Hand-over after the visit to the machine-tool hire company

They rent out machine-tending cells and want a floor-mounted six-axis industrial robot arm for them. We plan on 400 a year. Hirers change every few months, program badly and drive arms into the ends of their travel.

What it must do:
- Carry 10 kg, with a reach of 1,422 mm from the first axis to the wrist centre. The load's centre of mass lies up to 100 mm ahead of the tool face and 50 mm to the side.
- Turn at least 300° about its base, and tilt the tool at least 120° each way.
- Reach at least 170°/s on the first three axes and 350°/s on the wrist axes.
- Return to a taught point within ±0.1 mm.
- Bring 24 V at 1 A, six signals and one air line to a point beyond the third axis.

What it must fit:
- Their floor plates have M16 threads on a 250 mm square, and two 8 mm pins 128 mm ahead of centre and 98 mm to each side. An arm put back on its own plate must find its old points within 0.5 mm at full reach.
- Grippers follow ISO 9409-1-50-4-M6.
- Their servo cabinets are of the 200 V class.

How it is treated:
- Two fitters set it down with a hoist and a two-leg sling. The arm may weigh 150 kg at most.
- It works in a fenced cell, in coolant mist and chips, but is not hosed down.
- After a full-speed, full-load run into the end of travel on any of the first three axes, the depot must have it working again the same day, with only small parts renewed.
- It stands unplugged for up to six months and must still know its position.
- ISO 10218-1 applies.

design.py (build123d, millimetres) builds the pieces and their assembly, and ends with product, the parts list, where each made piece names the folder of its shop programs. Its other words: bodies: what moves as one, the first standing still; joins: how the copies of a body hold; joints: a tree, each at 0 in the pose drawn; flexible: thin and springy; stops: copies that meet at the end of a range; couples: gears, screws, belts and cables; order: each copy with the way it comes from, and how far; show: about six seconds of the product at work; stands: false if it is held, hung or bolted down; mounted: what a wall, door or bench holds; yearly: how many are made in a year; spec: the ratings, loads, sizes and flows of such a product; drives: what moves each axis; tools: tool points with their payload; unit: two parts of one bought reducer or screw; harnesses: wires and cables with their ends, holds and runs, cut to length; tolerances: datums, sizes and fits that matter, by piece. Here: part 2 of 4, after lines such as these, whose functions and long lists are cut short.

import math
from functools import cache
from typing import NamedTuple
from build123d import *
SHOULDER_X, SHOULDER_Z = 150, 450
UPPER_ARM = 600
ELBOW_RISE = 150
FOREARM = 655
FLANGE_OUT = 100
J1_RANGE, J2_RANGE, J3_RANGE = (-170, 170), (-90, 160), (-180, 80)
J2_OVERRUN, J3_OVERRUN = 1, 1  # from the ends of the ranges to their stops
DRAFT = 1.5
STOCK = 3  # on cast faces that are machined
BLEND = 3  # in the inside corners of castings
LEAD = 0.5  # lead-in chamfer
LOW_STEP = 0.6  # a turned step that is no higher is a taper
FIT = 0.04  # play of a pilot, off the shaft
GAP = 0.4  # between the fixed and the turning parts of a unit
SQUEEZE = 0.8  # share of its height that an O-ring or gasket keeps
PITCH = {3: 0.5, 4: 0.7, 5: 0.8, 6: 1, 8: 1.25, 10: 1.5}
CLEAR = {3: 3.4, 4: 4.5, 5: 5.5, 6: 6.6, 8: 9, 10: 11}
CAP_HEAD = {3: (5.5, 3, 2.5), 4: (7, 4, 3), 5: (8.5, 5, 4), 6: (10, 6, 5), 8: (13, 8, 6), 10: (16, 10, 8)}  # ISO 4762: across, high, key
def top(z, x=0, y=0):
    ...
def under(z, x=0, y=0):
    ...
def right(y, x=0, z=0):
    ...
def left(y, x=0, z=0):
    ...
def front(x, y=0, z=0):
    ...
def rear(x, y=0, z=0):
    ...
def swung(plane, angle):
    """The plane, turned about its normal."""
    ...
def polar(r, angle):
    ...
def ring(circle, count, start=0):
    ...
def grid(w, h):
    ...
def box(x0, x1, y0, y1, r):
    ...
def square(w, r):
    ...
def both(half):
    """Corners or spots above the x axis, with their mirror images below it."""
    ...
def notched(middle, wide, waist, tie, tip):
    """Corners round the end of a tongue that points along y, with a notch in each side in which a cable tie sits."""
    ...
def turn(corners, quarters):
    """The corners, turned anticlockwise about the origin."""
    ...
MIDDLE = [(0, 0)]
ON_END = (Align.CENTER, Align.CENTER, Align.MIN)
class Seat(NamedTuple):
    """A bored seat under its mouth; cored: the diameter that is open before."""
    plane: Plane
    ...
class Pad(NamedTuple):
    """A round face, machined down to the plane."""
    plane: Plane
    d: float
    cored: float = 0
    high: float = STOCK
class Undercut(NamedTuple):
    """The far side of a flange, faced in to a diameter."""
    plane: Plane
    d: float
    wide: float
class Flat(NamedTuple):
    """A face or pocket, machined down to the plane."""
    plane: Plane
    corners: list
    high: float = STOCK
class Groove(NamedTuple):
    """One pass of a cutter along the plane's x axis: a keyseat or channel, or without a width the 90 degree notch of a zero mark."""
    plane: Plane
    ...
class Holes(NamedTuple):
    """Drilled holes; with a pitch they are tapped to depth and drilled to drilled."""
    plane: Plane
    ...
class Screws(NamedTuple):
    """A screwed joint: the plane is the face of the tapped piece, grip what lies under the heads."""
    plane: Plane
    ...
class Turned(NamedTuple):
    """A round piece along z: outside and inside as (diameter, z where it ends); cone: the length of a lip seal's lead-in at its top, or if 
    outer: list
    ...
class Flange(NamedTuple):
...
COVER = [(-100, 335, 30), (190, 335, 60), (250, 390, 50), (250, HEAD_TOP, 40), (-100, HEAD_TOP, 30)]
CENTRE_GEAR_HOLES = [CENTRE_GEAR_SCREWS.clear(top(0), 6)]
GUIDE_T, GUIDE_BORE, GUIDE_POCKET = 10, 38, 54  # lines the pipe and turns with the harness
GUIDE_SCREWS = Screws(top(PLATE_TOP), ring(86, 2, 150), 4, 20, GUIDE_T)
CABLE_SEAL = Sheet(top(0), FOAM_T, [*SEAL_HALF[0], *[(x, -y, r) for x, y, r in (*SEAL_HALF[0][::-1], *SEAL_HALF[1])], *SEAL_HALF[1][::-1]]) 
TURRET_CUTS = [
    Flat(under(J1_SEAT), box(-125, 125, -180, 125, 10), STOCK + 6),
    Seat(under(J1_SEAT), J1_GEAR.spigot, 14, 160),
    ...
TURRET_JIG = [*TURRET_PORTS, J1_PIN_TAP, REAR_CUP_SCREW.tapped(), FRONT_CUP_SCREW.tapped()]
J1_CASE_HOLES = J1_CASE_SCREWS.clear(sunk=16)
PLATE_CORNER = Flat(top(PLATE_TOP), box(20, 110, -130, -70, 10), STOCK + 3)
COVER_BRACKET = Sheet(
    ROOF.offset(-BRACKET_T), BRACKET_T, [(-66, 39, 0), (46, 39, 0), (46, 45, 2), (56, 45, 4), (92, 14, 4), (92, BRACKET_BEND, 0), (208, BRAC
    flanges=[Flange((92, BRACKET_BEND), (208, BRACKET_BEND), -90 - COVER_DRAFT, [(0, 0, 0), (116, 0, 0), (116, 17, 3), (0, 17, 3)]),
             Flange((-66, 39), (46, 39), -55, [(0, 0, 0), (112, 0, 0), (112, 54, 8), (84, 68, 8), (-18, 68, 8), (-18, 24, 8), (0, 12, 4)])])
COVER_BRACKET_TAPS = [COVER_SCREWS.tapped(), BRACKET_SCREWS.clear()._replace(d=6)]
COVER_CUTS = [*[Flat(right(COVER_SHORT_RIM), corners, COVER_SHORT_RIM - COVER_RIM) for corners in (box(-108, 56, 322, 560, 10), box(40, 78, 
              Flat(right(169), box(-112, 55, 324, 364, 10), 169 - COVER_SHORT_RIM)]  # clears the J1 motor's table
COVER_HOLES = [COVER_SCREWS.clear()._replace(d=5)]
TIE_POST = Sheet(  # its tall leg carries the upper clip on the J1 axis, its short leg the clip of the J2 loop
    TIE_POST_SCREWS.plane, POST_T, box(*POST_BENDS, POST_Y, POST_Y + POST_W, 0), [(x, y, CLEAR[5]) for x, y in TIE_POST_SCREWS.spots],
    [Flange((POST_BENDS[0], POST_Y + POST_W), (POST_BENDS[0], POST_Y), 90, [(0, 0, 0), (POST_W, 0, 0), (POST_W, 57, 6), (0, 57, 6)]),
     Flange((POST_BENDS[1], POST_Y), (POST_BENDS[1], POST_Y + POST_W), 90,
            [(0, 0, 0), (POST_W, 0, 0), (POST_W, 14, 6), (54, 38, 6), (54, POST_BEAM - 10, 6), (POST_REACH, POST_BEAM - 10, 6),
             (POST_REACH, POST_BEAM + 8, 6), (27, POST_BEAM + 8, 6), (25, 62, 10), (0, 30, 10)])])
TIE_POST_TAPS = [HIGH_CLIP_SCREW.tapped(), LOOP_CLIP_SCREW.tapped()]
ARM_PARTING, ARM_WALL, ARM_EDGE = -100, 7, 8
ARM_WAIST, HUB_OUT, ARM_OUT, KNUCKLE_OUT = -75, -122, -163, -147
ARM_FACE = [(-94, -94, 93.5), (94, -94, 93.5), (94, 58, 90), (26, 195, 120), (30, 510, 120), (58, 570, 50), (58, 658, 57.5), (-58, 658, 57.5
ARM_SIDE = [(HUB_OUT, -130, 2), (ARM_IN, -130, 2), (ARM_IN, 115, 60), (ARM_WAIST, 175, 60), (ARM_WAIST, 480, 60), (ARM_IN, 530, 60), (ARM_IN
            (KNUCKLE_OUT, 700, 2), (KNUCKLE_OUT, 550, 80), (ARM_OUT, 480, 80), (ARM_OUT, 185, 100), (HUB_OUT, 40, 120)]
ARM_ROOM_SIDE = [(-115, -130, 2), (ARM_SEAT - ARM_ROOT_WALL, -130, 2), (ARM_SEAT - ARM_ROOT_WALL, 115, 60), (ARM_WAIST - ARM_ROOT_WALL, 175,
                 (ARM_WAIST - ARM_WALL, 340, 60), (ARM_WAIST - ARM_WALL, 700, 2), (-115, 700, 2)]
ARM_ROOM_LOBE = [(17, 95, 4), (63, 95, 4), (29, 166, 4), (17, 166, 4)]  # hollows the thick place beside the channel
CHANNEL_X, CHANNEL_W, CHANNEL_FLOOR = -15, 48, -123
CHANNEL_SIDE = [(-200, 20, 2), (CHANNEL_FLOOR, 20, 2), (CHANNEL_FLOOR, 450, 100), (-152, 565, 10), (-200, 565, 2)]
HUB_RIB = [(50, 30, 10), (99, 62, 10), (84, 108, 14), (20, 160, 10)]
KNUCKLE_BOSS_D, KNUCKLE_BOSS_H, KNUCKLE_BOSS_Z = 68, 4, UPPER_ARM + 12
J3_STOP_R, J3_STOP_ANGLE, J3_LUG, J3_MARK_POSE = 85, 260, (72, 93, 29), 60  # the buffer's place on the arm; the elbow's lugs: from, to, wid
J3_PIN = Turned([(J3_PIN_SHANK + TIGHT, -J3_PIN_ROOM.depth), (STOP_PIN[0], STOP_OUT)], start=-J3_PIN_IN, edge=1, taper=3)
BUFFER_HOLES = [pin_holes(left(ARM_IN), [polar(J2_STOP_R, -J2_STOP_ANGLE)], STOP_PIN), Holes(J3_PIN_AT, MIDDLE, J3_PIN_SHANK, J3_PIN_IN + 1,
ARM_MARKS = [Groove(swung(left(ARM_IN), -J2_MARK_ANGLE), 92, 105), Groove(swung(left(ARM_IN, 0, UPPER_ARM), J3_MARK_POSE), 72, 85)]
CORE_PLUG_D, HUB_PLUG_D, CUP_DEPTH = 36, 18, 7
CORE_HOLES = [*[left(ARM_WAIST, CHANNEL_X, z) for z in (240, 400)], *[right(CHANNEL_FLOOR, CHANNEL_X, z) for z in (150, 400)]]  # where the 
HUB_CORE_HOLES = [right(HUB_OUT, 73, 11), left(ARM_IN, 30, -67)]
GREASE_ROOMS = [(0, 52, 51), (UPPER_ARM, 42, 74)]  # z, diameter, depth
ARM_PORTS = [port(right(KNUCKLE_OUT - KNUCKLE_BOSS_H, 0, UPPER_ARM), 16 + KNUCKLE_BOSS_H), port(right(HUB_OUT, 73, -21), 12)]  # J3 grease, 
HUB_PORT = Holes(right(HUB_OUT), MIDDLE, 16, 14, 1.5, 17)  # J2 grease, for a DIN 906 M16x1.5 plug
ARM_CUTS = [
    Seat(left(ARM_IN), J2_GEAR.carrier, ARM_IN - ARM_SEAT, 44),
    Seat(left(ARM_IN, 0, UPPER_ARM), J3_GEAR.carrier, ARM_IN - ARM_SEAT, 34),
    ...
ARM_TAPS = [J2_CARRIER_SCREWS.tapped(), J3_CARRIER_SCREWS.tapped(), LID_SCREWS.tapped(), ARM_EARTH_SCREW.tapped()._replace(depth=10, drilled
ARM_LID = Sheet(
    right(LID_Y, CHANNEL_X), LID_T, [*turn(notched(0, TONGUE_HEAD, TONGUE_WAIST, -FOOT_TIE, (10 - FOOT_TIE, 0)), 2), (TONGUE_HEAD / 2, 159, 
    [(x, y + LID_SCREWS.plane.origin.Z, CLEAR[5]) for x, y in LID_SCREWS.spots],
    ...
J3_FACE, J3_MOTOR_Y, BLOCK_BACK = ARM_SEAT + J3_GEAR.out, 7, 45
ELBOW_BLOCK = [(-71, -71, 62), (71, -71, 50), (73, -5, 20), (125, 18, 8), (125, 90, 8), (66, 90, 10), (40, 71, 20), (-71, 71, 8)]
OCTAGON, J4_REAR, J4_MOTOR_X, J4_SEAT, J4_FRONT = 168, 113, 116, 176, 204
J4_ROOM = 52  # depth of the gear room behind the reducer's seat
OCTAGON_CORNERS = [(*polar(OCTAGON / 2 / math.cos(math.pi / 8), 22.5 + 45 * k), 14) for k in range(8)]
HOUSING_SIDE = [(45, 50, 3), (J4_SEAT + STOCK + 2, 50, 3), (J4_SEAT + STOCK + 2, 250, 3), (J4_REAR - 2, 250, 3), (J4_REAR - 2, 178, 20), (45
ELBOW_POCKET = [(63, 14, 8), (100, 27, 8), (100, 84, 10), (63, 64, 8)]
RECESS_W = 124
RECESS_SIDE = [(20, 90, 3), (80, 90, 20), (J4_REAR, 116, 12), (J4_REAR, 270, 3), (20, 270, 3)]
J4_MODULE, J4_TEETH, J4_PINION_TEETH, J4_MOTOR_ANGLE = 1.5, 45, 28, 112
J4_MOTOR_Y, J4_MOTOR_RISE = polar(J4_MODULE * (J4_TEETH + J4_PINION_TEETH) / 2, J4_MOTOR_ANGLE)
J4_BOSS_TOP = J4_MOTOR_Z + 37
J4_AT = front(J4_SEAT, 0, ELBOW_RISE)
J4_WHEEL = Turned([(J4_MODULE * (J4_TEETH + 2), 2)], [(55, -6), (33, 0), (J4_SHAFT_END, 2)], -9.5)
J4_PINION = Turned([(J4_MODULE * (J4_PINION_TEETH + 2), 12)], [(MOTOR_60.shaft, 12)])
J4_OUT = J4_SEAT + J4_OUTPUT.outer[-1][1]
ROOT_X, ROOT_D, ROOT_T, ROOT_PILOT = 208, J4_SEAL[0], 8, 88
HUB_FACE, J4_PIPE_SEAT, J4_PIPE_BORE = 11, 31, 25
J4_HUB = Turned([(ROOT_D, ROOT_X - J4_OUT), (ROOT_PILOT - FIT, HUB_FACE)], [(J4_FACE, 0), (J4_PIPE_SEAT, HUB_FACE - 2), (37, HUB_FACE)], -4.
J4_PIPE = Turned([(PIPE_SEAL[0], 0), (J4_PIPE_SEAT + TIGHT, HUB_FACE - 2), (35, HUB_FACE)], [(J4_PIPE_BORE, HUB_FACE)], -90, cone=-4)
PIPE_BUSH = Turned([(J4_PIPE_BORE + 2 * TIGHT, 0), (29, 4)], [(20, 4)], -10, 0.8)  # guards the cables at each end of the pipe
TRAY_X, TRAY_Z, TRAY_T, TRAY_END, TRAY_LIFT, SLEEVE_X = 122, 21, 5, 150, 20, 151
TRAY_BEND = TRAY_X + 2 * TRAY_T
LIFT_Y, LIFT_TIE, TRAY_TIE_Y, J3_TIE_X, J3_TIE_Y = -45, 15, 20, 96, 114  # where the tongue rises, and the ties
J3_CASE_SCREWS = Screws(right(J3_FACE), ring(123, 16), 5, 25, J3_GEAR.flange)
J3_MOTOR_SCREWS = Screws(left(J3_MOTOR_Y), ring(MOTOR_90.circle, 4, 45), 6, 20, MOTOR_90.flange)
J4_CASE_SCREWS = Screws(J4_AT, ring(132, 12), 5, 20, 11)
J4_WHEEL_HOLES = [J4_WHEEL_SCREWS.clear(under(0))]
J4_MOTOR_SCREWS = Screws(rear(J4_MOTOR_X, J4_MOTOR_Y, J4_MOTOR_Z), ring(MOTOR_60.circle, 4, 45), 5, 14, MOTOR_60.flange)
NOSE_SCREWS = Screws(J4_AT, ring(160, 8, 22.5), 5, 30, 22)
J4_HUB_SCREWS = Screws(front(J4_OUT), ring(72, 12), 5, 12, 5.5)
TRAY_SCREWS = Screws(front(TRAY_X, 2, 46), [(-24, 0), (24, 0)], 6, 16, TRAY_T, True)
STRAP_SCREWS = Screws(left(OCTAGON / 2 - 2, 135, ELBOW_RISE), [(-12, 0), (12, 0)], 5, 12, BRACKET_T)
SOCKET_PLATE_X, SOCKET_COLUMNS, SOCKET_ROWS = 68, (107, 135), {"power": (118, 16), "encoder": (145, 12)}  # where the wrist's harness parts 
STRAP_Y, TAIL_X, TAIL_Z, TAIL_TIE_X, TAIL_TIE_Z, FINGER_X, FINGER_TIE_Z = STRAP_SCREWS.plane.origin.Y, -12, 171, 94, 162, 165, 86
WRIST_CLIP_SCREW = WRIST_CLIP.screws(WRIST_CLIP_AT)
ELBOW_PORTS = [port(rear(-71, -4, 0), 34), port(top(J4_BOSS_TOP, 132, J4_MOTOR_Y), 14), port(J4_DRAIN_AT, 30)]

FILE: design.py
ELBOW_CUTS = [
    Pad(J3_CASE_SCREWS.plane, 142, 96),
    Seat(J3_CASE_SCREWS.plane, J3_GEAR.spigot, J3_GEAR.depth + 2, 66),
    Seat(right(J3_FACE + J3_GEAR.depth + 2), MOTOR_90.pilot, 25, 66),
    J3_CASE_SCREWS.tapped(),
    Groove(right(LUG_Y), 73, 99),  # J3's zero mark
    Flat(J3_MOTOR_SCREWS.plane, square(94, 12)),
    Flat(STRAP_SCREWS.plane, box(-80, 50, -50, 50, 10), 2),
    J3_MOTOR_SCREWS.tapped(),
    STRAP_SCREWS.tapped(),
    Pad(J4_AT, 190, 100, STOCK + 2),
    Seat(J4_AT, J4_PILOT, J4_ROOM - STOCK, 100),
    Pad(J4_AT.offset(-J4_ROOM), J4_PILOT - 2),
    Seat(J4_AT.offset(-J4_ROOM), PIPE_SEAL[1], PIPE_SEAL[2]),
    Seat(J4_AT.offset(-J4_ROOM - PIPE_SEAL[2]), 34, 5, lead=0),
    Flat(TRAY_SCREWS.plane, box(-55, 55, -44, 14, 10)),
    J4_CASE_SCREWS.tapped(),
    NOSE_SCREWS.tapped(),
    Flat(J4_MOTOR_SCREWS.plane, box(-38, 38, -33, 45, 4)),
    Seat(J4_MOTOR_SCREWS.plane, MOTOR_60.pilot, 28),
    J4_MOTOR_SCREWS.tapped(),
]
EQUIPMENT_HOLES = [Holes(plane, spots, 6, 9, PITCH[6], 11) for plane, spots in (  # for the user's valves and cable clamps
    (right(-OCTAGON / 2, 162, ELBOW_RISE + 11), both([(0, 8)])), (top(ELBOW_RISE + OCTAGON / 2 + 0.3, 162, J4_MOTOR_Y), MIDDLE))]
ELBOW_JIG = [TRAY_SCREWS.tapped(), *ELBOW_PORTS, *EQUIPMENT_HOLES]
NOSE_T = J4_FRONT - J4_SEAT
NOSE_CORE = 132
NOSE_BORE = [(J4_FLANGE, NOSE_T - J4_SEAL[2] - 2), (J4_SEAL[1] - 4, NOSE_T - J4_SEAL[2])]  # from the joint face
NOSE_CUTS = [Pad(under(0), 190, NOSE_CORE - 10), Seat(top(NOSE_T), J4_SEAL[1], J4_SEAL[2], NOSE_CORE - 4), Groove(top(NOSE_T), 73, 82)]  # with J4's zero mark
NOSE_HOLES = NOSE_SCREWS.clear(top(0), 6)
TRAY_SIDES = SLEEVE_X - TONGUE_HEAD / 2, SLEEVE_X + TONGUE_HEAD / 2
TRAY = Sheet(
    top(TRAY_Z), TRAY_T,
    [(TRAY_SIDES[0], LIFT_Y, 0), (TRAY_SIDES[1], LIFT_Y, 0), (TRAY_SIDES[1], 26, 3), (168, 34, 4), (168, TRAY_END, 0), (80, TRAY_END, 0), (80, 96, 8), (TRAY_BEND + 6, 50, 4),
     (TRAY_BEND + 6, 38, 3), (TRAY_BEND, 38, 0), (TRAY_BEND, -34, 0), (TRAY_SIDES[0], -34, 3)],
    flanges=[Flange((TRAY_BEND, 38), (TRAY_BEND, -34), 90, [(0, 0, 0), (72, 0, 0), (72, 25, 4), (0, 25, 4)], [(12, 15, 7), (60, 15, 7)]),
             Flange(*[(x, LIFT_Y) for x in TRAY_SIDES], TRAY_LIFT, [(0, 0, 0), (TONGUE_HEAD, 0, 0), *notched(TONGUE_HEAD / 2, TONGUE_HEAD, TONGUE_WAIST, LIFT_TIE, (2 * LIFT_TIE, 0))],
                    lips=[lip((TONGUE_HEAD, 2 * LIFT_TIE), (0, 2 * LIFT_TIE), 45, 17)]),
             Flange((168, TRAY_END), (80, TRAY_END), 90, [(0, 0, 0), (88, 0, 0), (88, 77, 8), (0, 77, 8)], [(23, 49, 12.4), (63, 49, 12.4)])],
    windows=[box(SLEEVE_X - 10, SLEEVE_X - 5, TRAY_TIE_Y - 6, TRAY_TIE_Y + 6, 2), *[box(J3_TIE_X - 5, J3_TIE_X + 5, J3_TIE_Y + y - 2.5, J3_TIE_Y + y + 2.5, 2) for y in (-8, 8)]])
STRAP_BEND, TAIL_BEND = SOCKET_PLATE_X + 2 * BRACKET_T, TAIL_X + 2 * BRACKET_T
STRAP = Sheet(  # carries the wrist's four sockets, the clip behind the J4 pipe, and ties on a finger and in two slots
    right(STRAP_Y + BRACKET_T), BRACKET_T,
    [(STRAP_BEND, 102, 0), (96, 102, 6), (120, 134, 6), (FINGER_X - 9, 134, 6), *turn(notched(-FINGER_X, 18, 12, -FINGER_TIE_Z, (9 - FINGER_TIE_Z, 2)), 2), (FINGER_X + 9, 164, 6), (120, TAIL_Z + 9, 10),
     (TAIL_BEND, TAIL_Z + 9, 0), (TAIL_BEND, TAIL_Z - 9, 0), (STRAP_BEND + 5, TAIL_Z - 9, 2), (STRAP_BEND + 5, 157, 2), (STRAP_BEND, 157, 0)],
    [(STRAP_SCREWS.plane.origin.X + x, ELBOW_RISE, CLEAR[5]) for x, _ in STRAP_SCREWS.spots],
    [Flange((STRAP_BEND, 157), (STRAP_BEND, 102), -90, [(0, 0, 0), (55, 0, 0), (55, 59, 6), (0, 59, 6)], [(157 - z, y - STRAP_Y - 2 * BRACKET_T, d + 0.4) for y in SOCKET_COLUMNS for z, d in SOCKET_ROWS.values()]),
     Flange((TAIL_BEND, TAIL_Z + 9), (TAIL_BEND, TAIL_Z - 9), 90, [(0, 0, 0), (18, 0, 0), (18, 11, 4), (38, 21, 4), (38, 35, 4), (0, 35, 6)])],
    [box(TAIL_TIE_X - 4, TAIL_TIE_X + 4, TAIL_TIE_Z + off - 2, TAIL_TIE_Z + off + 2, 1.5) for off in (-7, 7)])

# ---------------------------------------------------------------- forearm, in its own frame: x along J4, from above J3
TUBE_D, TUBE_BORE = 94, 82
CHEEK, SLOT, SLOT_END = 48, 34, 534
NECK_ROWS = [(372, 46, 46, 45.5), (420, 47.5, 48.5, 40), (455, 47, 49.5, 28), (490, 46, 49, 18)]  # x, half width, half height, corner radius
RIGHT_CHEEK = both([(418, 0, 18), (478, 55, 30), (560, 58, 100), (690, 58, 28), (712, 22, 30)])
LEFT_CHEEK = both([(418, 0, 18), (472, 51, 30), (600, 45, 100), (699, 44, 17), (701, 12, 30)])
FOREARM_ROOM = [(ROOT_X - STOCK, TUBE_BORE / 2), (385, TUBE_BORE / 2), (432, 33), (480, 33)]  # x, radius
MOTOR_BAY = both([(444, 0, 10), (472, 44, 10), (520, 44, 4), (521, 0, 20)])
SCOOP_X, SCOOP_ROWS = 582, [(30, 32.7), (60, 45.9)]  # clears the flange at the ends of J5's range: height, radius
WRIST_MOTOR_Z, PLATE_Y, PLATE_T, PLATE_TRAVEL = 22.5, 40, 4, 2.5  # the plates slide so far each way to slacken and tension the belts
PLATE_POCKET = box(-23 - PLATE_TRAVEL, 39.5 + PLATE_TRAVEL, -21.5, 21.5, 4)
WRIST_MOTOR_X = FOREARM - math.sqrt(BELT_SPAN**2 - WRIST_MOTOR_Z**2)
BELT_SLOPE = -math.degrees(math.asin(WRIST_MOTOR_Z / BELT_SPAN))
J5_PLATE_AT, J6_PLATE_AT = right(-PLATE_Y, WRIST_MOTOR_X, WRIST_MOTOR_Z), left(PLATE_Y, WRIST_MOTOR_X, -WRIST_MOTOR_Z)
J5_MOTOR_AT, J6_MOTOR_AT = (Plane(p.origin, (-1, 0, 0), p.z_dir) for p in (J5_PLATE_AT, J6_PLATE_AT))
SIDE_COVER_H, SIDE_COVER_WALL, SIDE_COVER_DRAFT = 18, 3.5, 4
GASKET_T = 1
GASKET_GAP = SQUEEZE * GASKET_T
ROOT_SCREWS = Screws(front(ROOT_X), ring(110, 8, 22.5), 5, 16, ROOT_T)
J5_CASE_SCREWS = Screws(right(4 - CHEEK, FOREARM), ring(75, 8), 3, 10, 4)
J5_PLATE_SCREWS, J6_PLATE_SCREWS = (Screws(p, [(31, -6), (31, 14)], 4, 12, PLATE_T) for p in (J5_PLATE_AT, J6_PLATE_AT))
WRIST_MOTOR_SCREWS = Screws(under(0), ring(MOTOR_40.circle, 2, 45), 4, 10, MOTOR_40.flange)
RIGHT_COVER_SCREWS = Screws(right(-CHEEK), both([(434, 0), (481, 49), (549, 49), (619, 50), (696, 36)]), 4, 20, 12 + GASKET_GAP)
LEFT_COVER_SCREWS = Screws(left(CHEEK), both([(434, 0), (546, 39), (612, 36), (690, 34.5)]), 4, 20, 12 + GASKET_GAP)
RIGHT_GASKET = Sheet(top(-GASKET_T / 2), GASKET_T, RIGHT_CHEEK, [(x, y, CLEAR[4]) for x, y in RIGHT_COVER_SCREWS.spots],
                     windows=[both([(442, 0, 10), (478, 42, 10), (680, 43, 20), (700, 15, 20)])])
LEFT_GASKET = Sheet(top(-GASKET_T / 2), GASKET_T, LEFT_CHEEK, [(x, y, CLEAR[4]) for x, y in LEFT_COVER_SCREWS.spots],
                    windows=[both([(442, 0, 10), (475, 43.5, 10), (535, 42, 4), (540, 31, 6), (680, 27, 15)])])
PEEP_HOLES = Holes(top(SIDE_COVER_H), both([(WRIST_MOTOR_X, 27), (FOREARM, 0)]), 8, SIDE_COVER_WALL + 1)
J5_SEAT = Seat(J5_CASE_SCREWS.plane, J5_PILOT, 11)
J5_SEAL_Y, J5_MARK_Z = CHEEK - 8, 46
FOREARM_CUTS = [
    Flat(right(-CHEEK), box(405, 720, -64, 64, 10), STOCK + 2),
    Flat(J5_PLATE_AT, PLATE_POCKET, CHEEK - PLATE_Y),
    Seat(right(-CHEEK, FOREARM), 85, 4, lead=0),
    J5_SEAT,
    J5_CASE_SCREWS.tapped(),
    J5_PLATE_SCREWS.tapped(),
    RIGHT_COVER_SCREWS.tapped(),
    Flat(left(CHEEK), box(405, 720, -64, 64, 10), STOCK + 2),
    Flat(J6_PLATE_AT, PLATE_POCKET, CHEEK - PLATE_Y),
    Seat(left(CHEEK, FOREARM), housing(J5_BEARING), CHEEK - J5_SEAL_Y),
    Seat(left(J5_SEAL_Y, FOREARM), J5_SEAL[1], J5_SEAL_Y - SLOT + 1),
    J6_PLATE_SCREWS.tapped(),
    LEFT_COVER_SCREWS.tapped(),
    Groove(left(ROOT_D / 2), ROOT_X - STOCK, ROOT_X + ROOT_T + STOCK),  # zero marks of J4 and J5
    Groove(swung(top(J5_MARK_Z, FOREARM), 90), SLOT - 1, SLOT + 9),
]
ROOT_CUTS = [Pad(rear(ROOT_X), ROOT_D + 10, TUBE_BORE - 4, STOCK + 2), Seat(rear(ROOT_X), ROOT_PILOT, 5, TUBE_BORE - 4),
             Undercut(rear(ROOT_X + ROOT_T), TUBE_D + 2, 4), Holes(rear(ROOT_X), ROOT_SCREWS.spots, CLEAR[5], ROOT_T + 1)]
TONGUE, TONGUE_ROOT, TONGUE_T, TONGUE_W, TONGUE_Y = 210, 140, 3, 14, 16
TONGUE_SCREWS = Screws(front(J4_OUT + HUB_FACE), both([polar(31.5, 15)]), 4, 8, TONGUE_T)
TIE_TONGUE = Sheet(  # holds the wrist cables far enough in for J4's twist
    TONGUE_SCREWS.plane, TONGUE_T, [(TONGUE_Y + 2 * TONGUE_T, -19, 0), (36, -19, 6), (36, 19, 6), (TONGUE_Y + 2 * TONGUE_T, 19, 0)], [(x, y, CLEAR[4]) for x, y in TONGUE_SCREWS.spots],
    [Flange((TONGUE_Y + 2 * TONGUE_T, 19), (TONGUE_Y + 2 * TONGUE_T, -19), 90,
            [(0, 0, 0), (38, 0, 0), (38, TONGUE_ROOT, 3), (19 + TONGUE_W / 2, TONGUE_ROOT, 1), *notched(19, TONGUE_W, 9, TONGUE - 8, (TONGUE, 2)), (19 - TONGUE_W / 2, TONGUE_ROOT, 1), (0, TONGUE_ROOT, 3)])])
TONGUE_END = J4_OUT + HUB_FACE + 2 * TONGUE_T + TONGUE
BAFFLE_X, BAFFLE_T, LOOM_D = TONGUE_END - TONGUE + TONGUE_ROOT, 12, 12
BAFFLE = Sheet(top(0), BAFFLE_T, square(TUBE_BORE + 3, TUBE_BORE / 2 + 1), windows=[[(TONGUE_Y - LOOM_D, -6.5, 6), (TONGUE_Y + TONGUE_T, -6.5, 0.5), (TONGUE_Y + TONGUE_T, 6.5, 0.5), (TONGUE_Y - LOOM_D, 6.5, 6)]])  # keeps what comes through the pipe off the wrist motors
J4_HUB_HOLES = [J4_HUB_SCREWS.clear(top(0), HUB_FACE - J4_HUB_SCREWS.grip), ROOT_SCREWS.tapped(top(ROOT_X - J4_OUT))._replace(depth=13.5, drilled=14), TONGUE_SCREWS.tapped(top(HUB_FACE))]
MOTOR_PLATE = Sheet(top(0), PLATE_T, box(-22, 39, -20.5, 20.5, 4), [(0, 0, MOTOR_40.pilot + 0.3)],
                    windows=[[(x + u, y + v, 2.2) for u, v in grid(CLEAR[4] + 2 * PLATE_TRAVEL, CLEAR[4])] for x, y in J5_PLATE_SCREWS.spots])
MOTOR_PLATE_TAPS = [WRIST_MOTOR_SCREWS.tapped()]

# ---------------------------------------------------------------- wrist, in its own frame: x along J6, from the wrist centre
WRIST_HALF, J6_SEAT, CROSS_BORE = 32, 60, 42
WRIST_SIDE = both([(-50, 47, 24), (22, 47, 40), (J6_SEAT + STOCK + 1, 32, 6)])
J5_OUT = J5_OUTPUT.outer[0][1] - CHEEK
J6_OUT = J6_SEAT + J6_OUTPUT.outer[-1][1]
J5_BEARING_RISE, CROSS_SEAL_RISE = 9.5, 6.5  # the seal lies between the shaft's bearings, lip to the gears, with a shoulder at its back
TRUNNION = Turned([(CROSS_BORE - FIT / 2, 0), (J5_SEAL[0], J5_BEARING_RISE), (journal(J5_BEARING), 16.5)],  # its land leaves the shaft 0.1 of end play
                  [(housing(SMALL_BEARING), -0.95), (CROSS_SEAL[1], CROSS_SEAL_RISE), (13, 8.5), (16, 9.95), (housing(SMALL_BEARING), 16.5)], -7, 0.3)
TRUNNION_AT = left(WRIST_HALF - 1)
CROSS_SHAFT = Turned([(8 - FIT / 2, 23.5), (journal(SMALL_BEARING), 30), (CROSS_SEAL[0], 41), (journal(SMALL_BEARING), 47.5), (8 - FIT / 2, 61)], start=10, edge=0.3)
MITRE_KEY, PULLEY_KEY = 16.5, PLATE_Y + MOTOR_40.shoulder + 6  # from the wrist centre
CROSS_KEYSEATS = [keyseat(MITRE_KEY), keyseat(PULLEY_KEY)]
FLANGE_T, FLANGE_RIM = FLANGE_OUT - J6_OUT, 10  # up to here the rim is wide enough for J6's zero pin
TOOL_FLANGE = Turned([(48, 2), (80, FLANGE_RIM), (63 - FIT / 2, FLANGE_T)], [(40, 0), (8, FLANGE_T - 6), (31.5, FLANGE_T)], -2, 0.8)  # ISO 9409-1-50-4-M6 holes, recess and outside
J5_CIRCLE, J5_WEB, J5_UNDER_WASHER = ring(30, 8), 8, 5  # two opposite places take dowels
J5_DOWEL_HOLES = pin_holes(right(J5_OUT), J5_CIRCLE[::4], J5_DOWEL)
J5_OUTPUT_SCREWS = Screws(left(J5_OUT), [s for s in J5_CIRCLE if s not in J5_DOWEL_HOLES.spots], 4, 14, J5_UNDER_WASHER + PLAIN_WASHER[2])
TRUNNION_SCREWS = Screws(TRUNNION_AT, ring(51, 6, 30), 3, 20, 12.5)
TRUNNION_HOLES = [TRUNNION_SCREWS.clear(top(0), 3.5)]
J6_CASE_SCREWS = Screws(front(J6_SEAT), ring(55, 8, 22.5), 3, 20, 14)
FLANGE_SCREWS = Screws(front(J6_OUT), ring(21, 6), 4, 16, 7.5)
J6_ZERO_PIN = Holes(front(J6_SEAT), [polar(35, 135)], 4, 6, drilled=8, reamed=True)  # a 4 mm pin drops through the flange into this hole at J6's zero
FLANGE_HOLES = [J6_ZERO_PIN._replace(plane=top(FLANGE_RIM), depth=FLANGE_RIM - 1, drilled=FLANGE_RIM), FLANGE_SCREWS.clear(top(0), 4.5), Holes(top(FLANGE_T), ring(50, 4, 45), 6, 10, PITCH[6], 12), Holes(top(FLANGE_T), [(25, 0)], 6, 8, drilled=10, reamed=True)]
WRIST_PORTS = [port(under(WRIST_SIDE[0][1], 0, y), 30) for y in (-8, 16)]  # grease in and out for the mitre gears
WRIST_CUTS = [  # the trunnion's seat and the reducer's pilot, which make the J5 axis, are bored in one clamping with the datum face
    Flat(left(WRIST_HALF), box(-62, J6_SEAT + 16, -60, 60, 10)),
    Pad(TRUNNION_AT, 68, 30, 1),
    *sealed_seat(TRUNNION_AT, CROSS_BORE, TRUNNION_AT.origin.Y - J5_OUT - J5_WEB),
    Seat(left(J5_OUT + J5_WEB), J5_SPIGOT, J5_WEB + 1),
    TRUNNION_SCREWS.tapped(),
    Holes(left(J5_OUT + J5_WEB), J5_OUTPUT_SCREWS.spots, 0, J5_WEB, sink=(PLAIN_WASHER[1] + 1, J5_WEB - J5_UNDER_WASHER)),
    Seat(right(-WRIST_HALF), J5_SEAL[1], J5_SEAL[2]),
    Seat(right(J5_SEAL[2] - WRIST_HALF), 68, 7 - J5_SEAL[2], lead=0),
    Seat(right(7 - WRIST_HALF), 51, 2, lead=0),
    Holes(right(J5_OUT), J5_OUTPUT_SCREWS.spots, CLEAR[4], J5_UNDER_WASHER + 1),
    J5_DOWEL_HOLES,
    Flat(J6_CASE_SCREWS.plane, square(84, 10), STOCK + 1),
    Seat(J6_CASE_SCREWS.plane, J6_PILOT, 13),
    Seat(front(J6_SEAT - 13), 29, 34, lead=0),
    J6_CASE_SCREWS.tapped(),
    J6_ZERO_PIN,
    Groove(swung(top(J5_MARK_Z), 90), WRIST_HALF - 12, WRIST_HALF + 1),  # J5's zero mark
]


# ---------------------------------------------------------------- modelling helpers
def outline(corners, inset=0):
    """A face through corners (x, y, radius) that run anticlockwise, moved in by inset."""
    points, arcs = [Vector(x, y) for x, y, _ in corners], []
    for k, p in enumerate(points):
        a, b = (p - points[k - 1]).normalized(), (points[(k + 1) % len(points)] - p).normalized()
        side, in_a, in_b = math.copysign(1, a.cross(b).Z), Vector(-a.Y, a.X), Vector(-b.Y, b.X)
        r = side * max(corners[k][2] - side * inset, 1) if corners[k][2] else 0
        centre = p + (in_a + in_b) * ((inset + r) / (1 + a.dot(b)))
        arcs.append([centre - n * r for n in (in_a, (in_a + in_b).normalized(), in_b)])
    edges = []
    for k, arc in enumerate(arcs):
        edges.append(Edge.make_line(arcs[k - 1][2], arc[0]))
        if corners[k][2]:
            edges.append(Edge.make_three_point_arc(*arc))
    return Face(Wire(edges))


def disc(d):
    return Face(Wire.make_circle(d / 2))


def prism(plane, face, low, high):
    return Solid.extrude(plane.offset(low) * face, plane.z_dir * (high - low))


def slab(plane, face, *depths, edge=0, draft=DRAFT):
    """A drafted extrusion from the plane to each depth, with its far edges rounded."""
    with BuildPart() as block:
        for depth in depths:
            with BuildPart() as half:
                extrude(plane * face if depth > 0 else -(plane * face), abs(depth), taper=draft)
                if edge:
                    fillet(half.faces().sort_by(Axis(plane.origin, plane.z_dir * depth))[-1].edges(), edge)
    return block.part


def revolved(points, plane=Plane.XY):
    """The solid that points (radius, z) sweep about the plane's normal."""
    return plane * Solid.revolve(Face(Wire.make_polygon([(r, 0, z) for r, z in points])), 360, Axis.Z)


def contour(steps, start, edge, side, cone=0, taper=LOW_STEP):
    """Points (radius, z) along the outside (side 1) or inside (-1) of a turned piece, with its proud corners chamfered."""
    points = []
    for k, (d, end) in enumerate(steps):
        drops = [side * (d - steps[n][0]) / 2 if 0 <= n < len(steps) else 9 for n in (k - 1, k + 1)]
        for drop, z, way in zip(drops, (start, end), (1, -1)):
            if drop > taper:
                size = min(edge, drop / 2)
                points += [(d / 2 - side * size, z), (d / 2, z + way * size)][::way]
            else:
                points.append((d / 2, z + way * max(0.5, 2 * drop) * (drop > 0)))
        start = end
    if cone:  # 20 degrees, DIN 3760
        way = 1 if cone > 0 else -1
        *rest, (r, _), (_, tip) = points[::way]
        points = [*rest, (r, tip - cone), (r - abs(cone) * math.tan(math.radians(20)), tip)][::way]
    return points


def turned(t):
    inside = contour(t.inner, t.start, t.edge, -1) or [(0, t.start), (0, t.outer[-1][1])]
    return revolved(contour(t.outer, t.start, t.edge, 1, t.cone, t.taper) + inside[::-1])


def groove_cutter(groove):
    with BuildPart() as cut:
        for z in (-groove.depth, 2):
            with BuildSketch(top(z, (groove.start + groove.stop) / 2)):
                SlotCenterToCenter(groove.stop - groove.start, groove.width or 2 * (z + groove.depth) + 0.1)
        loft()
    return groove.plane * cut.solid()


def stop_lugs(axis, angle, ends, size):
    """The two lugs that a buffer at this angle meets when it has swung past the ends."""
    inner, outer, wide = size
    grow = (ARM_IN + STOP_OUT) * math.tan(math.radians(DRAFT))  # true to size where the buffer begins
    return [slab(swung(axis, angle + end + way * J3_OVERRUN), outline(box(inner, outer, *sorted((way * BUFFER_D / 2, way * (BUFFER_D / 2 + wide))), 4), grow), -LUG_Y, -8, edge=2)
            for end, way in zip(sorted(ends), (-1, 1))]


def cutters(features):
    """The metal that seats, pads, flats, grooves and holes take away."""
    solids = []
    for f in features:
        if isinstance(f, Flat):
            solids.append(prism(f.plane, outline(f.corners), 0, f.high + 1))
        elif isinstance(f, Pad):
            solids.append(prism(f.plane, disc(f.d), 0, f.high + 1))
        elif isinstance(f, Undercut):
            solids.append(revolved([(f.d / 2, 0), (f.d, 0), (f.d, -f.wide), (f.d / 2, -f.wide)], f.plane))
        elif isinstance(f, Groove):
            solids.append(groove_cutter(f))
        elif isinstance(f, Seat):
            mouth = [(f.d / 2, -f.lead), (f.d / 2 + f.lead + 0.2, 0.2)] if f.lead else [(f.d / 2, 0.2)]
            solids.append(revolved([(0, -f.depth), (f.d / 2, -f.depth), *mouth, (0, 0.2)], f.plane))
        else:
            r, core, end = f.d / 2, drill_size(f) / 2, f.drilled or f.depth
            shank = [(0, -end - 0.6 * core), (core, -end)] + ([(core, -f.depth), (r, -f.depth)] if f.drilled else [])
            mouth = [(r, -f.sink[1]), (f.sink[0] / 2, -f.sink[1]), (f.sink[0] / 2, 1)] if f.sink else [(r, 1)]
            hole = revolved((shank if r else []) + mouth + [(0, 1)])
            solids += [f.plane.location * Pos(x, y) * hole for x, y in f.spots]
    return solids


def drill_size(holes):
    return round(holes.d - holes.pitch + 0.01, 1) if holes.pitch else round(holes.d, 1) - (0.2 if holes.d < 13 else 0.25) * holes.reamed


def flange_frames(sheet, flange):
    """The axis of a flange's bend, and its plane before bending. The inner radius is one thickness."""
    along = (Vector(flange.b) - Vector(flange.a)).normalized()
    return Axis((*flange.a, 2 * sheet.t if flange.angle > 0 else -sheet.t), -along), Plane((*flange.a, sheet.t), along, (0, 0, -1))


def pierced(corners, holes, windows=()):
    return Face(outline(corners).outer_wire(), [Pos(x, y) * Wire.make_circle(d / 2) for x, y, d in holes] + [outline(w).outer_wire() for w in windows])


def sheet_piece(sheet, tapped=()):
    leaves = [sheet_piece(Sheet(flange_frames(sheet, f)[1], sheet.t, f.corners, f.holes, f.lips)) for f in sheet.flanges]
    with BuildPart() as piece:
        add(prism(sheet.plane, pierced(sheet.corners, sheet.holes, sheet.windows), 0, sheet.t))
        for flange, leaf in zip(sheet.flanges, leaves):
            axis, _ = flange_frames(sheet, flange)
            root = Face(Wire.make_polygon([(*flange.a, 0), (*flange.b, 0), (*flange.b, sheet.t), (*flange.a, sheet.t)]))
            add(sheet.plane * Solid.revolve(root, abs(flange.angle), axis if flange.angle > 0 else -axis))
            add(sheet.plane * leaf.solid().rotate(axis, flange.angle))
        if tapped:
            add(cutters(tapped), mode=Mode.SUBTRACT)
    return piece.part


def tooth_gap(module, teeth, backlash=BACKLASH):
    """The gap between two involute teeth of 20 degrees, centred on the x axis."""
    pitch, pressure = module * teeth / 2, math.radians(20)
    base, root, tip = pitch * math.cos(pressure), pitch - 1.25 * module, pitch + 1.2 * module
    low, flank = max(base, root + 0.2 * module), []
    for r in (low + (tip - low) * (k / 6) ** 1.5 for k in range(7)):
        roll = math.acos(base / r)
        half = (math.pi / 2 + backlash) / teeth - (math.tan(pressure) - pressure) + math.tan(roll) - roll
        flank.append(Vector(r * math.cos(half), r * math.sin(half)))
    upper = [flank[0] * (root / low), *flank]
    lower = [Vector(p.X, -p.Y) for p in upper]
    return Face(Wire([Edge.make_line(lower[0], lower[1]), Edge.make_spline(lower[1:]), Edge.make_line(lower[-1], upper[-1]),
                      Edge.make_spline(upper[:0:-1]), Edge.make_line(upper[1], upper[0]), Edge.make_line(upper[0], lower[0])]))


def tooth_gaps(module, teeth, blank):
    """All gaps of a spur gear that has a tooth on its x axis."""
    gap = prism(Plane.XY, tooth_gap(module, teeth), blank.start - 1, blank.outer[0][1] + 1)
    return [Rot(0, 0, 360 * (k + 0.5) / teeth) * gap for k in range(teeth)]


def keyway_top(motor):
    return motor.shaft / 2 + motor.key / 2 - 0.2  # DIN 6885


def keyway(motor, low, high):
    return prism(Plane.XY, outline(box(0, keyway_top(motor), -motor.key / 2, motor.key / 2, 0)), low, high)


# ---------------------------------------------------------------- base
def base_body(inset, rows):
    return Solid.make_loft([(top(z) * outline(square(w, r), inset)).outer_wire() for z, w, r in rows])

@cache
def base_room():
    roof = BASE_TOP - DECK_T
    with BuildPart() as room:
        add(base_body(BASE_WALL, [(-STOCK - 1, *BASE_MOUTH), *BASE_ROWS[1:3], (roof, 249, 123.5)]))
        fillet(room.faces().sort_by(Axis.Z)[-1].edges(), 6)
        add(prism(rear(PANEL_X, 0, PANEL_Z), outline(square(PANEL_WINDOW, 10)), -90, 1))
        add(prism(rear(PANEL_X), outline(box(-100, 100, -STOCK - 1, PANEL_BOX_TOP + 5, 3)), 0, 30))  # forms the panel's face
        add(prism(rear(PANEL_X, 0, PANEL_Z), outline(PANEL_REBATE), -FOAM_ROOM, 1))
        add(slab(BASE_EARTH_SCREW.plane, outline(box(-9, 20, -18, 9, 6)), -16, edge=3), mode=Mode.SUBTRACT)  # earth lug
    return room.part


@cache
def base_pattern():
    with BuildPart() as base:
        add(base_body(0, BASE_ROWS))
        fillet(base.faces().sort_by(Axis.Z)[-1].edges(), 10)
        add(slab(top(-STOCK), outline(square(FOOT, 17)), FOOT_T + STOCK, edge=3))
        fillet(base.edges(Select.NEW), BLEND)
        add(slab(top(-STOCK), outline(box(PANEL_X - 25, -60, -PANEL_BOX_W / 2, PANEL_BOX_W / 2, 11)), PANEL_BOX_TOP + STOCK, edge=4))  # connector box
        fillet(base.edges(Select.NEW), BLEND)
        add(slab(top(PANEL_BOX_TOP - 1), outline(box(PANEL_X - 4, -92, -58, 58, 6)), BASE_TOP - PANEL_BOX_TOP + 0.5, edge=2))  # pad for the stop block
    return base.part


def make_base():
    with BuildPart() as base:
        add(base_pattern())
        add(base_room(), mode=Mode.SUBTRACT)
        for feature in [*BASE_CUTS, *BASE_JIG, FOOT_HOLES]:
            add(cutters([feature]), mode=Mode.SUBTRACT)
    return base.part


def stop_block_blank():
    return STOP_BLOCK_AT * Box(*STOP_BLOCK, align=ON_END, mode=Mode.PRIVATE)


def make_stop_block():
    with BuildPart() as block:
        add(stop_block_blank())
        for feature in STOP_BLOCK_CUTS:
            add(cutters([feature]), mode=Mode.SUBTRACT)
    return block.part


def make_connector_panel():
    return sheet_piece(PANEL, PANEL_TAPS)


def make_panel_gasket():
    return sheet_piece(PANEL_GASKET)


def make_board_shelf():
    return sheet_piece(SHELF, SHELF_TAPS)


def make_harness_stay():
    return sheet_piece(HARNESS_STAY, [LOW_CLIP_SCREW.tapped()])


def make_encoder_board():
    with BuildPart() as board:
        with BuildSketch():
            Rectangle(*BOARD)
            with Locations(*BOARD_SCREWS.spots):
                Circle(BOARD_HOLE / 2, mode=Mode.SUBTRACT)
        extrude(amount=BOARD_T)
    return board.part


def make_j1_pipe():
    with BuildPart() as pipe:
        add(turned(J1_PIPE))
        add(cutters([PIPE_SCREWS.clear(top(0))]), mode=Mode.SUBTRACT)
    return pipe.part


# ---------------------------------------------------------------- turret
def make_centre_gear():
    with BuildPart() as gear:
        add(turned(CENTRE_GEAR))
        add(tooth_gaps(J1_MODULE, CENTRE_TEETH, CENTRE_GEAR), mode=Mode.SUBTRACT)
        add(cutters(CENTRE_GEAR_HOLES), mode=Mode.SUBTRACT)
    return gear.part


def pinion(blank, module, teeth, motor):
    with BuildPart() as gear:
        add(turned(blank))
        add(tooth_gaps(module, teeth, blank), mode=Mode.SUBTRACT)
        add(keyway(motor, -1, blank.outer[0][1] + 1), mode=Mode.SUBTRACT)
    return gear.part


def make_j1_pinion():
    return pinion(J1_PINION, J1_MODULE, J1_PINION_TEETH, MOTOR_130)


@cache
def turret_room():
    return slab(top(J1_SEAT - 20), disc(164), GEAR_ROOM_TOP - STOCK - J1_SEAT + 20, edge=3)


@cache
def turret_pattern():
    axis = right(0, SHOULDER_X, SHOULDER_Z)
    with BuildPart() as turret:
        add(prism(top(0), disc(PLATE_D), J1_SEAT - 10, PLATE_TOP + 10))
        add(slab(right(0), outline(box(-150, 150, J1_SEAT - STOCK - 1.5, PLATE_TOP + STOCK + 1.5, 6)), 125, -125, draft=1.1), mode=Mode.INTERSECT)
        add(slab(right(0), outline(MOTOR_TABLE), 12, -J1_MOTOR_XY[1] - 68, edge=3, draft=1.1))
        add(slab(right(0), outline(TAIL), 62, -30, edge=5))
        fillet(turret.edges(Select.NEW), BLEND)
        add(slab(right(0), outline(HEAD), -J2_FACE - 3, -HEAD_BACK - 2, edge=4))
        add(slab(axis, disc(188), STOCK - J2_FACE))  # boss for the J2 reducer
        fillet(turret.edges(Select.NEW), BLEND)
        add(slab(right(0), outline(box(HORN_X - HORN_W / 2, HORN_X + HORN_W / 2, 292, HORN_TOP, 4)), HORN_W / 2 + 2 - HORN_Y, -HORN_W / 2 - 2 - HORN_Y, edge=2.5))
        add(slab(right(0), outline(CHIN), CHIN_W / 2, -CHIN_W / 2, edge=2))
        add(slab(right(0), outline(J2_LUG), -LUG_Y, edge=2))
        add(slab(right(LUG_Y - 1, *J2_LUG_POCKET[:2]), disc(J2_LUG_POCKET[2]), -40, edge=6, draft=3), mode=Mode.SUBTRACT)
        add(slab(right(HEAD_BACK + 3), outline(MOTOR_POCKET), HEAD_BACK + 3 - J2_MOTOR_Y - STOCK, edge=3), mode=Mode.SUBTRACT)
        add(slab(axis.offset(STOCK + 1 - J2_FACE), disc(J2_GEAR.spigot - 2 * STOCK), -J2_GEAR.depth - 3, edge=3), mode=Mode.SUBTRACT)
        add(revolved([(0, -40), (52, -40), (50, 0), (52, 40), (0, 40)], axis), mode=Mode.SUBTRACT)
    return turret.part


def make_turret():
    with BuildPart() as turret:
        add(turret_pattern())
        add(turret_room(), mode=Mode.SUBTRACT)
        add(cutters([*TURRET_CUTS, PLATE_CORNER, J1_CASE_HOLES, *TURRET_JIG]), mode=Mode.SUBTRACT)
    return turret.part


def cover_form(inset=0):
    return slab(right(COVER_RIM), outline(COVER, inset), COVER_RIM + inset - COVER_OUT, edge=COVER_EDGE - inset, draft=COVER_DRAFT)


def make_turret_cover():
    with BuildPart() as cover:
        add(cover_form())
        add(cover_form(COVER_T), mode=Mode.SUBTRACT)
        for feature in COVER_CUTS + COVER_HOLES:
            add(cutters([feature]), mode=Mode.SUBTRACT)
    return cover.part


def make_cover_bracket():
    return sheet_piece(COVER_BRACKET, COVER_BRACKET_TAPS)


def make_cable_guide():
    bore, tube, floor, foot = GUIDE_BORE / 2, PIPE_BORE / 2 - GAP, GUIDE_T - FOAM_T, DECK + J1_PIPE.start - PLATE_TOP - 3
    with BuildPart() as guide:
        with BuildSketch():
            Circle(J1_SEAL[1] / 2 + 2)
            SlotCenterPoint((0, 0), GUIDE_SCREWS.spots[0], 11)
        extrude(amount=GUIDE_T)
        add(prism(top(0), disc(J1_SEAL[0] + 3), 0, 3), mode=Mode.SUBTRACT)  # room for the end of the pipe
        add(turned(Turned([(2 * tube, floor)], start=foot, edge=0.3)))
        add(prism(top(floor), disc(GUIDE_POCKET), 0, FOAM_T), mode=Mode.SUBTRACT)
        Hole(bore)
        mouths = guide.edges().filter_by(GeomType.CIRCLE).filter_by(lambda e: abs(e.radius - bore) < 0.01).sort_by(Axis.Z)
        fillet(mouths[-1], 2)
        fillet(mouths[0], 0.8)
        add(cutters([GUIDE_SCREWS.clear(top(0))]), mode=Mode.SUBTRACT)
    return guide.part


def make_cable_seal():
    return sheet_piece(CABLE_SEAL)


def make_stop_buffer():
    bore, outside, length = BUFFER
    with BuildPart() as sleeve:
        with BuildSketch():
            Circle(outside / 2)
            Circle(bore / 2, mode=Mode.SUBTRACT)
        extrude(amount=length)
    return sleeve.part


def make_j1_stop_pin():
    with BuildPart() as pin:
        add(turned(J1_PIN))
        add(cutters([J1_PIN_NOTCH]), mode=Mode.SUBTRACT)
    return pin.part


def make_crush_cup():
    with BuildPart() as cup:
        add(turned(CRUSH_CUP))
        add(cutters([CRUSH_HOLLOW]), mode=Mode.SUBTRACT)
    return cup.part


def make_crush_cap():
    with BuildPart() as cap:
        add(turned(CRUSH_CAP))
    return cap.part


def make_tie_post():
    return sheet_piece(TIE_POST, TIE_POST_TAPS)


# ---------------------------------------------------------------- upper arm
def arm_body(side, inset, edge):
    with BuildPart() as body:
        add(slab(right(ARM_PARTING), outline(ARM_FACE, inset), 70, -45))
        add(prism(front(0), outline(side), -150, 150), mode=Mode.INTERSECT)
        flanks = [e for f in body.faces() if abs(f.normal_at().Y) < 0.1 for e in f.edges()]
        fillet([e for e in flanks if flanks.count(e) == 1], edge)
    return body.part


def core_necks():
    return [(plane, CORE_PLUG_D - 2 * STOCK) for plane in CORE_HOLES] + [(plane, HUB_PLUG_D - STOCK) for plane in HUB_CORE_HOLES]


@cache
def arm_room():
    with BuildPart() as room:
        add(arm_body(ARM_ROOM_SIDE, ARM_WALL, BLEND))
        add(prism(right(0), disc(116), 0, 200), mode=Mode.SUBTRACT)  # boss for the J2 carrier's screws
        add(prism(right(0, 0, UPPER_ARM), disc(160), 0, 200), mode=Mode.SUBTRACT)  # solid knuckle
        add(slab(right(ARM_PARTING), outline(ARM_ROOM_LOBE), 30, edge=BLEND))
        add([prism(hole.plane, Pos(hole.spots[0]) * disc(BUFFER_D + 8), -100, 0) for hole in BUFFER_HOLES], mode=Mode.SUBTRACT)  # pillars for the stop pins
        add([prism(plane, disc(d), -15, 1) for plane, d in core_necks()])
    return room.part


@cache
def arm_pattern():
    with BuildPart() as channel:
        add(slab(right(-170, CHANNEL_X), outline(box(-CHANNEL_W / 2, CHANNEL_W / 2, 0, 580, 10)), -60, draft=3))
        add(prism(front(0), outline(CHANNEL_SIDE), -100, 100), mode=Mode.INTERSECT)
    with BuildPart() as arm:
        add(arm_body(ARM_SIDE, 0, ARM_EDGE))
        add(slab(right(ARM_PARTING), outline(HUB_RIB), 5, -24, edge=4))
        fillet(arm.edges(Select.NEW), BLEND)
        add(slab(right(KNUCKLE_OUT + 1, 0, KNUCKLE_BOSS_Z), disc(KNUCKLE_BOSS_D), KNUCKLE_BOSS_H + 1, edge=2))
        fillet(arm.edges(Select.NEW), 1.5)
        rise = ARM_IN - ARM_PARTING
        add([slab(hole.plane.offset(-rise), Pos(hole.spots[0]) * disc(BUFFER_D + 10), rise, edge=3) for hole in BUFFER_HOLES])
        add([slab(mark.plane.offset(-rise), outline(box(mark.start - 14, mark.stop - 1, -7, 7, 3)), rise, -4, edge=1.5) for mark in ARM_MARKS])  # noses for the zero marks
        add(channel.part, mode=Mode.SUBTRACT)
    return arm.part


def grease_rooms():
    return [slab(right(ARM_IN + 1, 0, z), disc(d), depth, edge=5, draft=3) for z, d, depth in GREASE_ROOMS]


def make_upper_arm():
    with BuildPart() as arm:
        add(arm_pattern())
        add([arm_room(), *grease_rooms()], mode=Mode.SUBTRACT)
        add(cutters([*ARM_CUTS, *ARM_TAPS, *ARM_PORTS, HUB_PORT]), mode=Mode.SUBTRACT)
    return arm.part


def make_j3_stop_pin():
    with BuildPart() as pin:
        add(turned(J3_PIN))
    return pin.part


def make_arm_cable_cover():
    return sheet_piece(ARM_LID)


# ---------------------------------------------------------------- elbow
@cache
def elbow_rooms():
    return [prism(right(0), outline(RECESS_SIDE), -RECESS_W / 2, RECESS_W / 2), slab(J4_AT.offset(10), disc(J4_PILOT - 2 * STOCK), STOCK - J4_ROOM - 10, edge=3)]


@cache
def elbow_pattern():
    ridge = OCTAGON / 2 + 1
    section = [*OCTAGON_CORNERS[:2], (0, ridge, 0), *OCTAGON_CORNERS[2:6], (0, -ridge, 0), *OCTAGON_CORNERS[6:]]
    with BuildPart() as elbow:
        add(prism(J4_AT, outline(section), -140, 10))
        add(slab(right(0), outline(HOUSING_SIDE), 90, -90), mode=Mode.INTERSECT)
        add(slab(right(0), outline(ELBOW_BLOCK), -J3_FACE - 2, -BLOCK_BACK, edge=3))
        add(slab(right(0), disc(136), STOCK - J3_FACE))  # boss for the J3 reducer
        add(slab(right(0), outline(box(J4_REAR - 3, 146, 180, J4_BOSS_TOP, 8)), 33 - J4_MOTOR_Y, -33 - J4_MOTOR_Y, edge=5))  # boss for the J4 motor
        add(stop_lugs(right(0), J3_STOP_ANGLE, J3_RANGE, J3_LUG))
        add(slab(right(BLOCK_BACK + 1), outline(square(102, 16)), BLOCK_BACK + 1 - J3_MOTOR_Y - STOCK, edge=3), mode=Mode.SUBTRACT)
        add(slab(right(90), outline(ELBOW_POCKET), 89, edge=4), mode=Mode.SUBTRACT)
        add(slab(right(J3_FACE - STOCK - 1), disc(J3_GEAR.spigot - 2 * STOCK), -J3_GEAR.depth - 3, edge=3), mode=Mode.SUBTRACT)
        add(revolved([(0, -40), (37, -40), (35, 0), (37, 40), (0, 40)], right(0)), mode=Mode.SUBTRACT)
    return elbow.part


def make_elbow_housing():
    with BuildPart() as elbow:
        add(elbow_pattern())
        add(elbow_rooms(), mode=Mode.SUBTRACT)
        add(cutters(ELBOW_CUTS + ELBOW_JIG), mode=Mode.SUBTRACT)
    return elbow.part


@cache
def nose_pattern():
    with BuildPart() as nose:
        add(slab(top(-STOCK), outline(OCTAGON_CORNERS), NOSE_T + STOCK, edge=5))
        add(slab(top(NOSE_T + 1), disc(NOSE_CORE), -NOSE_T - STOCK - 2, draft=2), mode=Mode.SUBTRACT)
    return nose.part


def nose_bore():
    return [*contour(NOSE_BORE, 0, LEAD, -1)[:-2], (NOSE_BORE[-1][0] / 2, NOSE_BORE[-1][1] + 2)]


def make_elbow_cover():
    with BuildPart() as nose:
        add(nose_pattern())
        add(cutters([*NOSE_CUTS, NOSE_HOLES]), mode=Mode.SUBTRACT)
        add(revolved([(0, 0), *nose_bore(), (0, NOSE_T + 1)]), mode=Mode.SUBTRACT)
    return nose.part


def make_j4_gear():
    with BuildPart() as gear:
        add(turned(J4_WHEEL))
        add(tooth_gaps(J4_MODULE, J4_TEETH, J4_WHEEL), mode=Mode.SUBTRACT)
        add(cutters(J4_WHEEL_HOLES), mode=Mode.SUBTRACT)
    return gear.part


def make_j4_pinion():
    return pinion(J4_PINION, J4_MODULE, J4_PINION_TEETH, MOTOR_60)


def make_j4_hub():
    with BuildPart() as hub:
        add(turned(J4_HUB))
        add(cutters(J4_HUB_HOLES), mode=Mode.SUBTRACT)
    return hub.part


def make_j4_pipe():
    with BuildPart() as pipe:
        add(turned(J4_PIPE))
    return pipe.part


def make_pipe_bush():
    with BuildPart() as bush:
        add(turned(PIPE_BUSH))
    return bush.part


def make_cable_tray():
    return sheet_piece(TRAY)


def make_tie_strap():
    return sheet_piece(STRAP, [WRIST_CLIP_SCREW.tapped()])


# ---------------------------------------------------------------- forearm
@cache
def forearm_room():
    with BuildPart() as room:
        add(revolved([(0, ROOT_X - 10), (TUBE_BORE / 2, ROOT_X - 10), *[(r, x) for x, r in FOREARM_ROOM[1:]], (0, FOREARM_ROOM[-1][0])], front(0)))
        add(prism(right(0), outline(MOTOR_BAY), -CHEEK - 8, CHEEK + 8))
    return room.part


@cache
def forearm_pattern():
    with BuildPart() as fork:
        loft([right(-CHEEK) * outline(RIGHT_CHEEK), right(CHEEK) * outline(LEFT_CHEEK)], ruled=True)
        add(prism(right(-CHEEK), outline(RIGHT_CHEEK), 0, 6))
        add(prism(right(CHEEK), outline(LEFT_CHEEK), -6, 0))
        add(slab(top(0), outline(box(400, 730, -CHEEK - STOCK - 1, CHEEK + STOCK + 1, 5)), 62, -62), mode=Mode.INTERSECT)
        for way in (1, -1):
            add(slab(top(62 * way), outline(box(SLOT_END, 760, -SLOT, SLOT, 12), -62 * math.tan(math.radians(DRAFT))), -62 * way), mode=Mode.SUBTRACT)
            add(revolved([(0, way * SCOOP_ROWS[0][0]), *[(r, way * z) for z, r in SCOOP_ROWS], (0, way * SCOOP_ROWS[1][0])], top(0, SCOOP_X)), mode=Mode.SUBTRACT)
    with BuildPart() as root:
        add(prism(front(ROOT_X), disc(ROOT_D), -10, 20))
        add(slab(top(0), outline(box(ROOT_X - STOCK - 1, ROOT_X + ROOT_T + 3.3, -80, 80, 3)), 62, -62), mode=Mode.INTERSECT)
    with BuildPart() as forearm:
        loft([front(x) * outline(box(-w, w, -h, h, r)) for x, w, h, r in NECK_ROWS])
        add(prism(front(0), disc(TUBE_D), ROOT_X, NECK_ROWS[1][0]))
        add([root.part, fork.part])
    return forearm.part


def make_forearm():
    with BuildPart() as forearm:
        add(forearm_pattern())
        add(forearm_room(), mode=Mode.SUBTRACT)
        add(cutters(FOREARM_CUTS + ROOT_CUTS), mode=Mode.SUBTRACT)
    return forearm.part


def side_cover_room(cheek, screws, edge):
    with BuildPart() as hollow:
        add(slab(top(-STOCK), outline(cheek, 4.5), SIDE_COVER_H + STOCK - SIDE_COVER_WALL, edge=edge - 4, draft=SIDE_COVER_DRAFT))
        for x, y in screws.spots:
            add(slab(top(SIDE_COVER_H, x, y), disc(16), -SIDE_COVER_H - STOCK - 1, draft=3), mode=Mode.SUBTRACT)
    return hollow.part


def side_cover_pattern(cheek, _, edge):
    return slab(top(-STOCK), outline(cheek, -STOCK * math.tan(math.radians(SIDE_COVER_DRAFT))), SIDE_COVER_H + STOCK, edge=edge, draft=SIDE_COVER_DRAFT)

RIGHT_COVER, LEFT_COVER = (RIGHT_CHEEK, RIGHT_COVER_SCREWS, 7), (LEFT_CHEEK, LEFT_COVER_SCREWS, 10)
COVER_JOINT = Flat(under(0), box(410, 720, -64, 64, 10))
RIGHT_COVER_CUTS = [COVER_JOINT, RIGHT_COVER_SCREWS.clear(top(-GASKET_GAP), 6), PEEP_HOLES]
LEFT_COVER_CUTS = [COVER_JOINT, LEFT_COVER_SCREWS.clear(top(-GASKET_GAP), 6)]


def make_right_cover():
    with BuildPart() as cover:
        add(side_cover_pattern(*RIGHT_COVER))
        add(side_cover_room(*RIGHT_COVER), mode=Mode.SUBTRACT)
        add(cutters(RIGHT_COVER_CUTS), mode=Mode.SUBTRACT)
    return cover.part


def make_left_cover():
    with BuildPart() as cover:
        add(side_cover_pattern(*LEFT_COVER))
        add(side_cover_room(*LEFT_COVER), mode=Mode.SUBTRACT)
        add(cutters(LEFT_COVER_CUTS), mode=Mode.SUBTRACT)
    return cover.part


def make_right_gasket():
    return sheet_piece(RIGHT_GASKET)


def make_left_gasket():
    return sheet_piece(LEFT_GASKET)


def make_tie_tongue():
    return sheet_piece(TIE_TONGUE)


def make_baffle():
    return sheet_piece(BAFFLE)


def make_motor_plate():
    return sheet_piece(MOTOR_PLATE, MOTOR_PLATE_TAPS)


# ---------------------------------------------------------------- wrist
@cache
def wrist_pattern():
    with BuildPart() as wrist:
        add(slab(right(0), outline(WRIST_SIDE), WRIST_HALF, edge=4))
        add(slab(right(0), outline(WRIST_SIDE), -WRIST_HALF - STOCK, edge=10))
        add(slab(right(WRIST_HALF + STOCK + 1), disc(CROSS_BORE - 2 * STOCK), WRIST_HALF + 2, edge=4, draft=3), mode=Mode.SUBTRACT)
    return wrist.part


def make_wrist_housing():
    with BuildPart() as wrist:
        add(wrist_pattern())
        add(cutters(WRIST_CUTS + WRIST_PORTS), mode=Mode.SUBTRACT)
    return wrist.part


def make_trunnion():
    with BuildPart() as trunnion:
        add(turned(TRUNNION))
        add(cutters(TRUNNION_HOLES), mode=Mode.SUBTRACT)
    return trunnion.part


def make_cross_shaft():
    with BuildPart() as shaft:
        add(turned(CROSS_SHAFT))
        add(cutters(CROSS_KEYSEATS), mode=Mode.SUBTRACT)
    return shaft.part


def make_tool_flange():
    with BuildPart() as flange:
        add(turned(TOOL_FLANGE))
        add(cutters(FLANGE_HOLES), mode=Mode.SUBTRACT)
    return flange.part


# ---------------------------------------------------------------- bought: servo motors
def motor_section(motor, share=1.0):
    """The body's outline: a square whose corners are cut back to leave the flange screws free."""
    half = share * motor.frame / 2
    cut = share * (motor.circle - CAP_HEAD[motor.m][0] - 1.5) / math.sqrt(2) - half
    return outline(both([(-half, cut, 2.5), (-cut, half, 2.5), (cut, half, 2.5), (half, cut, 2.5)]))


def motor_sockets(motor, low, high):
    solids = []
    for kind, back, offset in motor.sockets:
        wide, thick, tall = SOCKETS[kind]
        if low < back < high:
            face = disc(wide - 3) if wide == thick else outline(box(-wide / 2, wide / 2, -thick / 2, thick / 2, 0))
            solids.append(prism(front(motor.frame / 2, offset, -back), face, -0.3 * motor.frame, tall))
    return solids


def ring_groove(pilot, way, z=0):
    groove = gland(top(z), pilot)
    return revolved([(pilot / 2 - 2 * FIT, 0), (groove.d / 2, 0), (groove.d / 2, way * groove.depth), (pilot / 2 - 2 * FIT, way * groove.depth)], groove.plane)
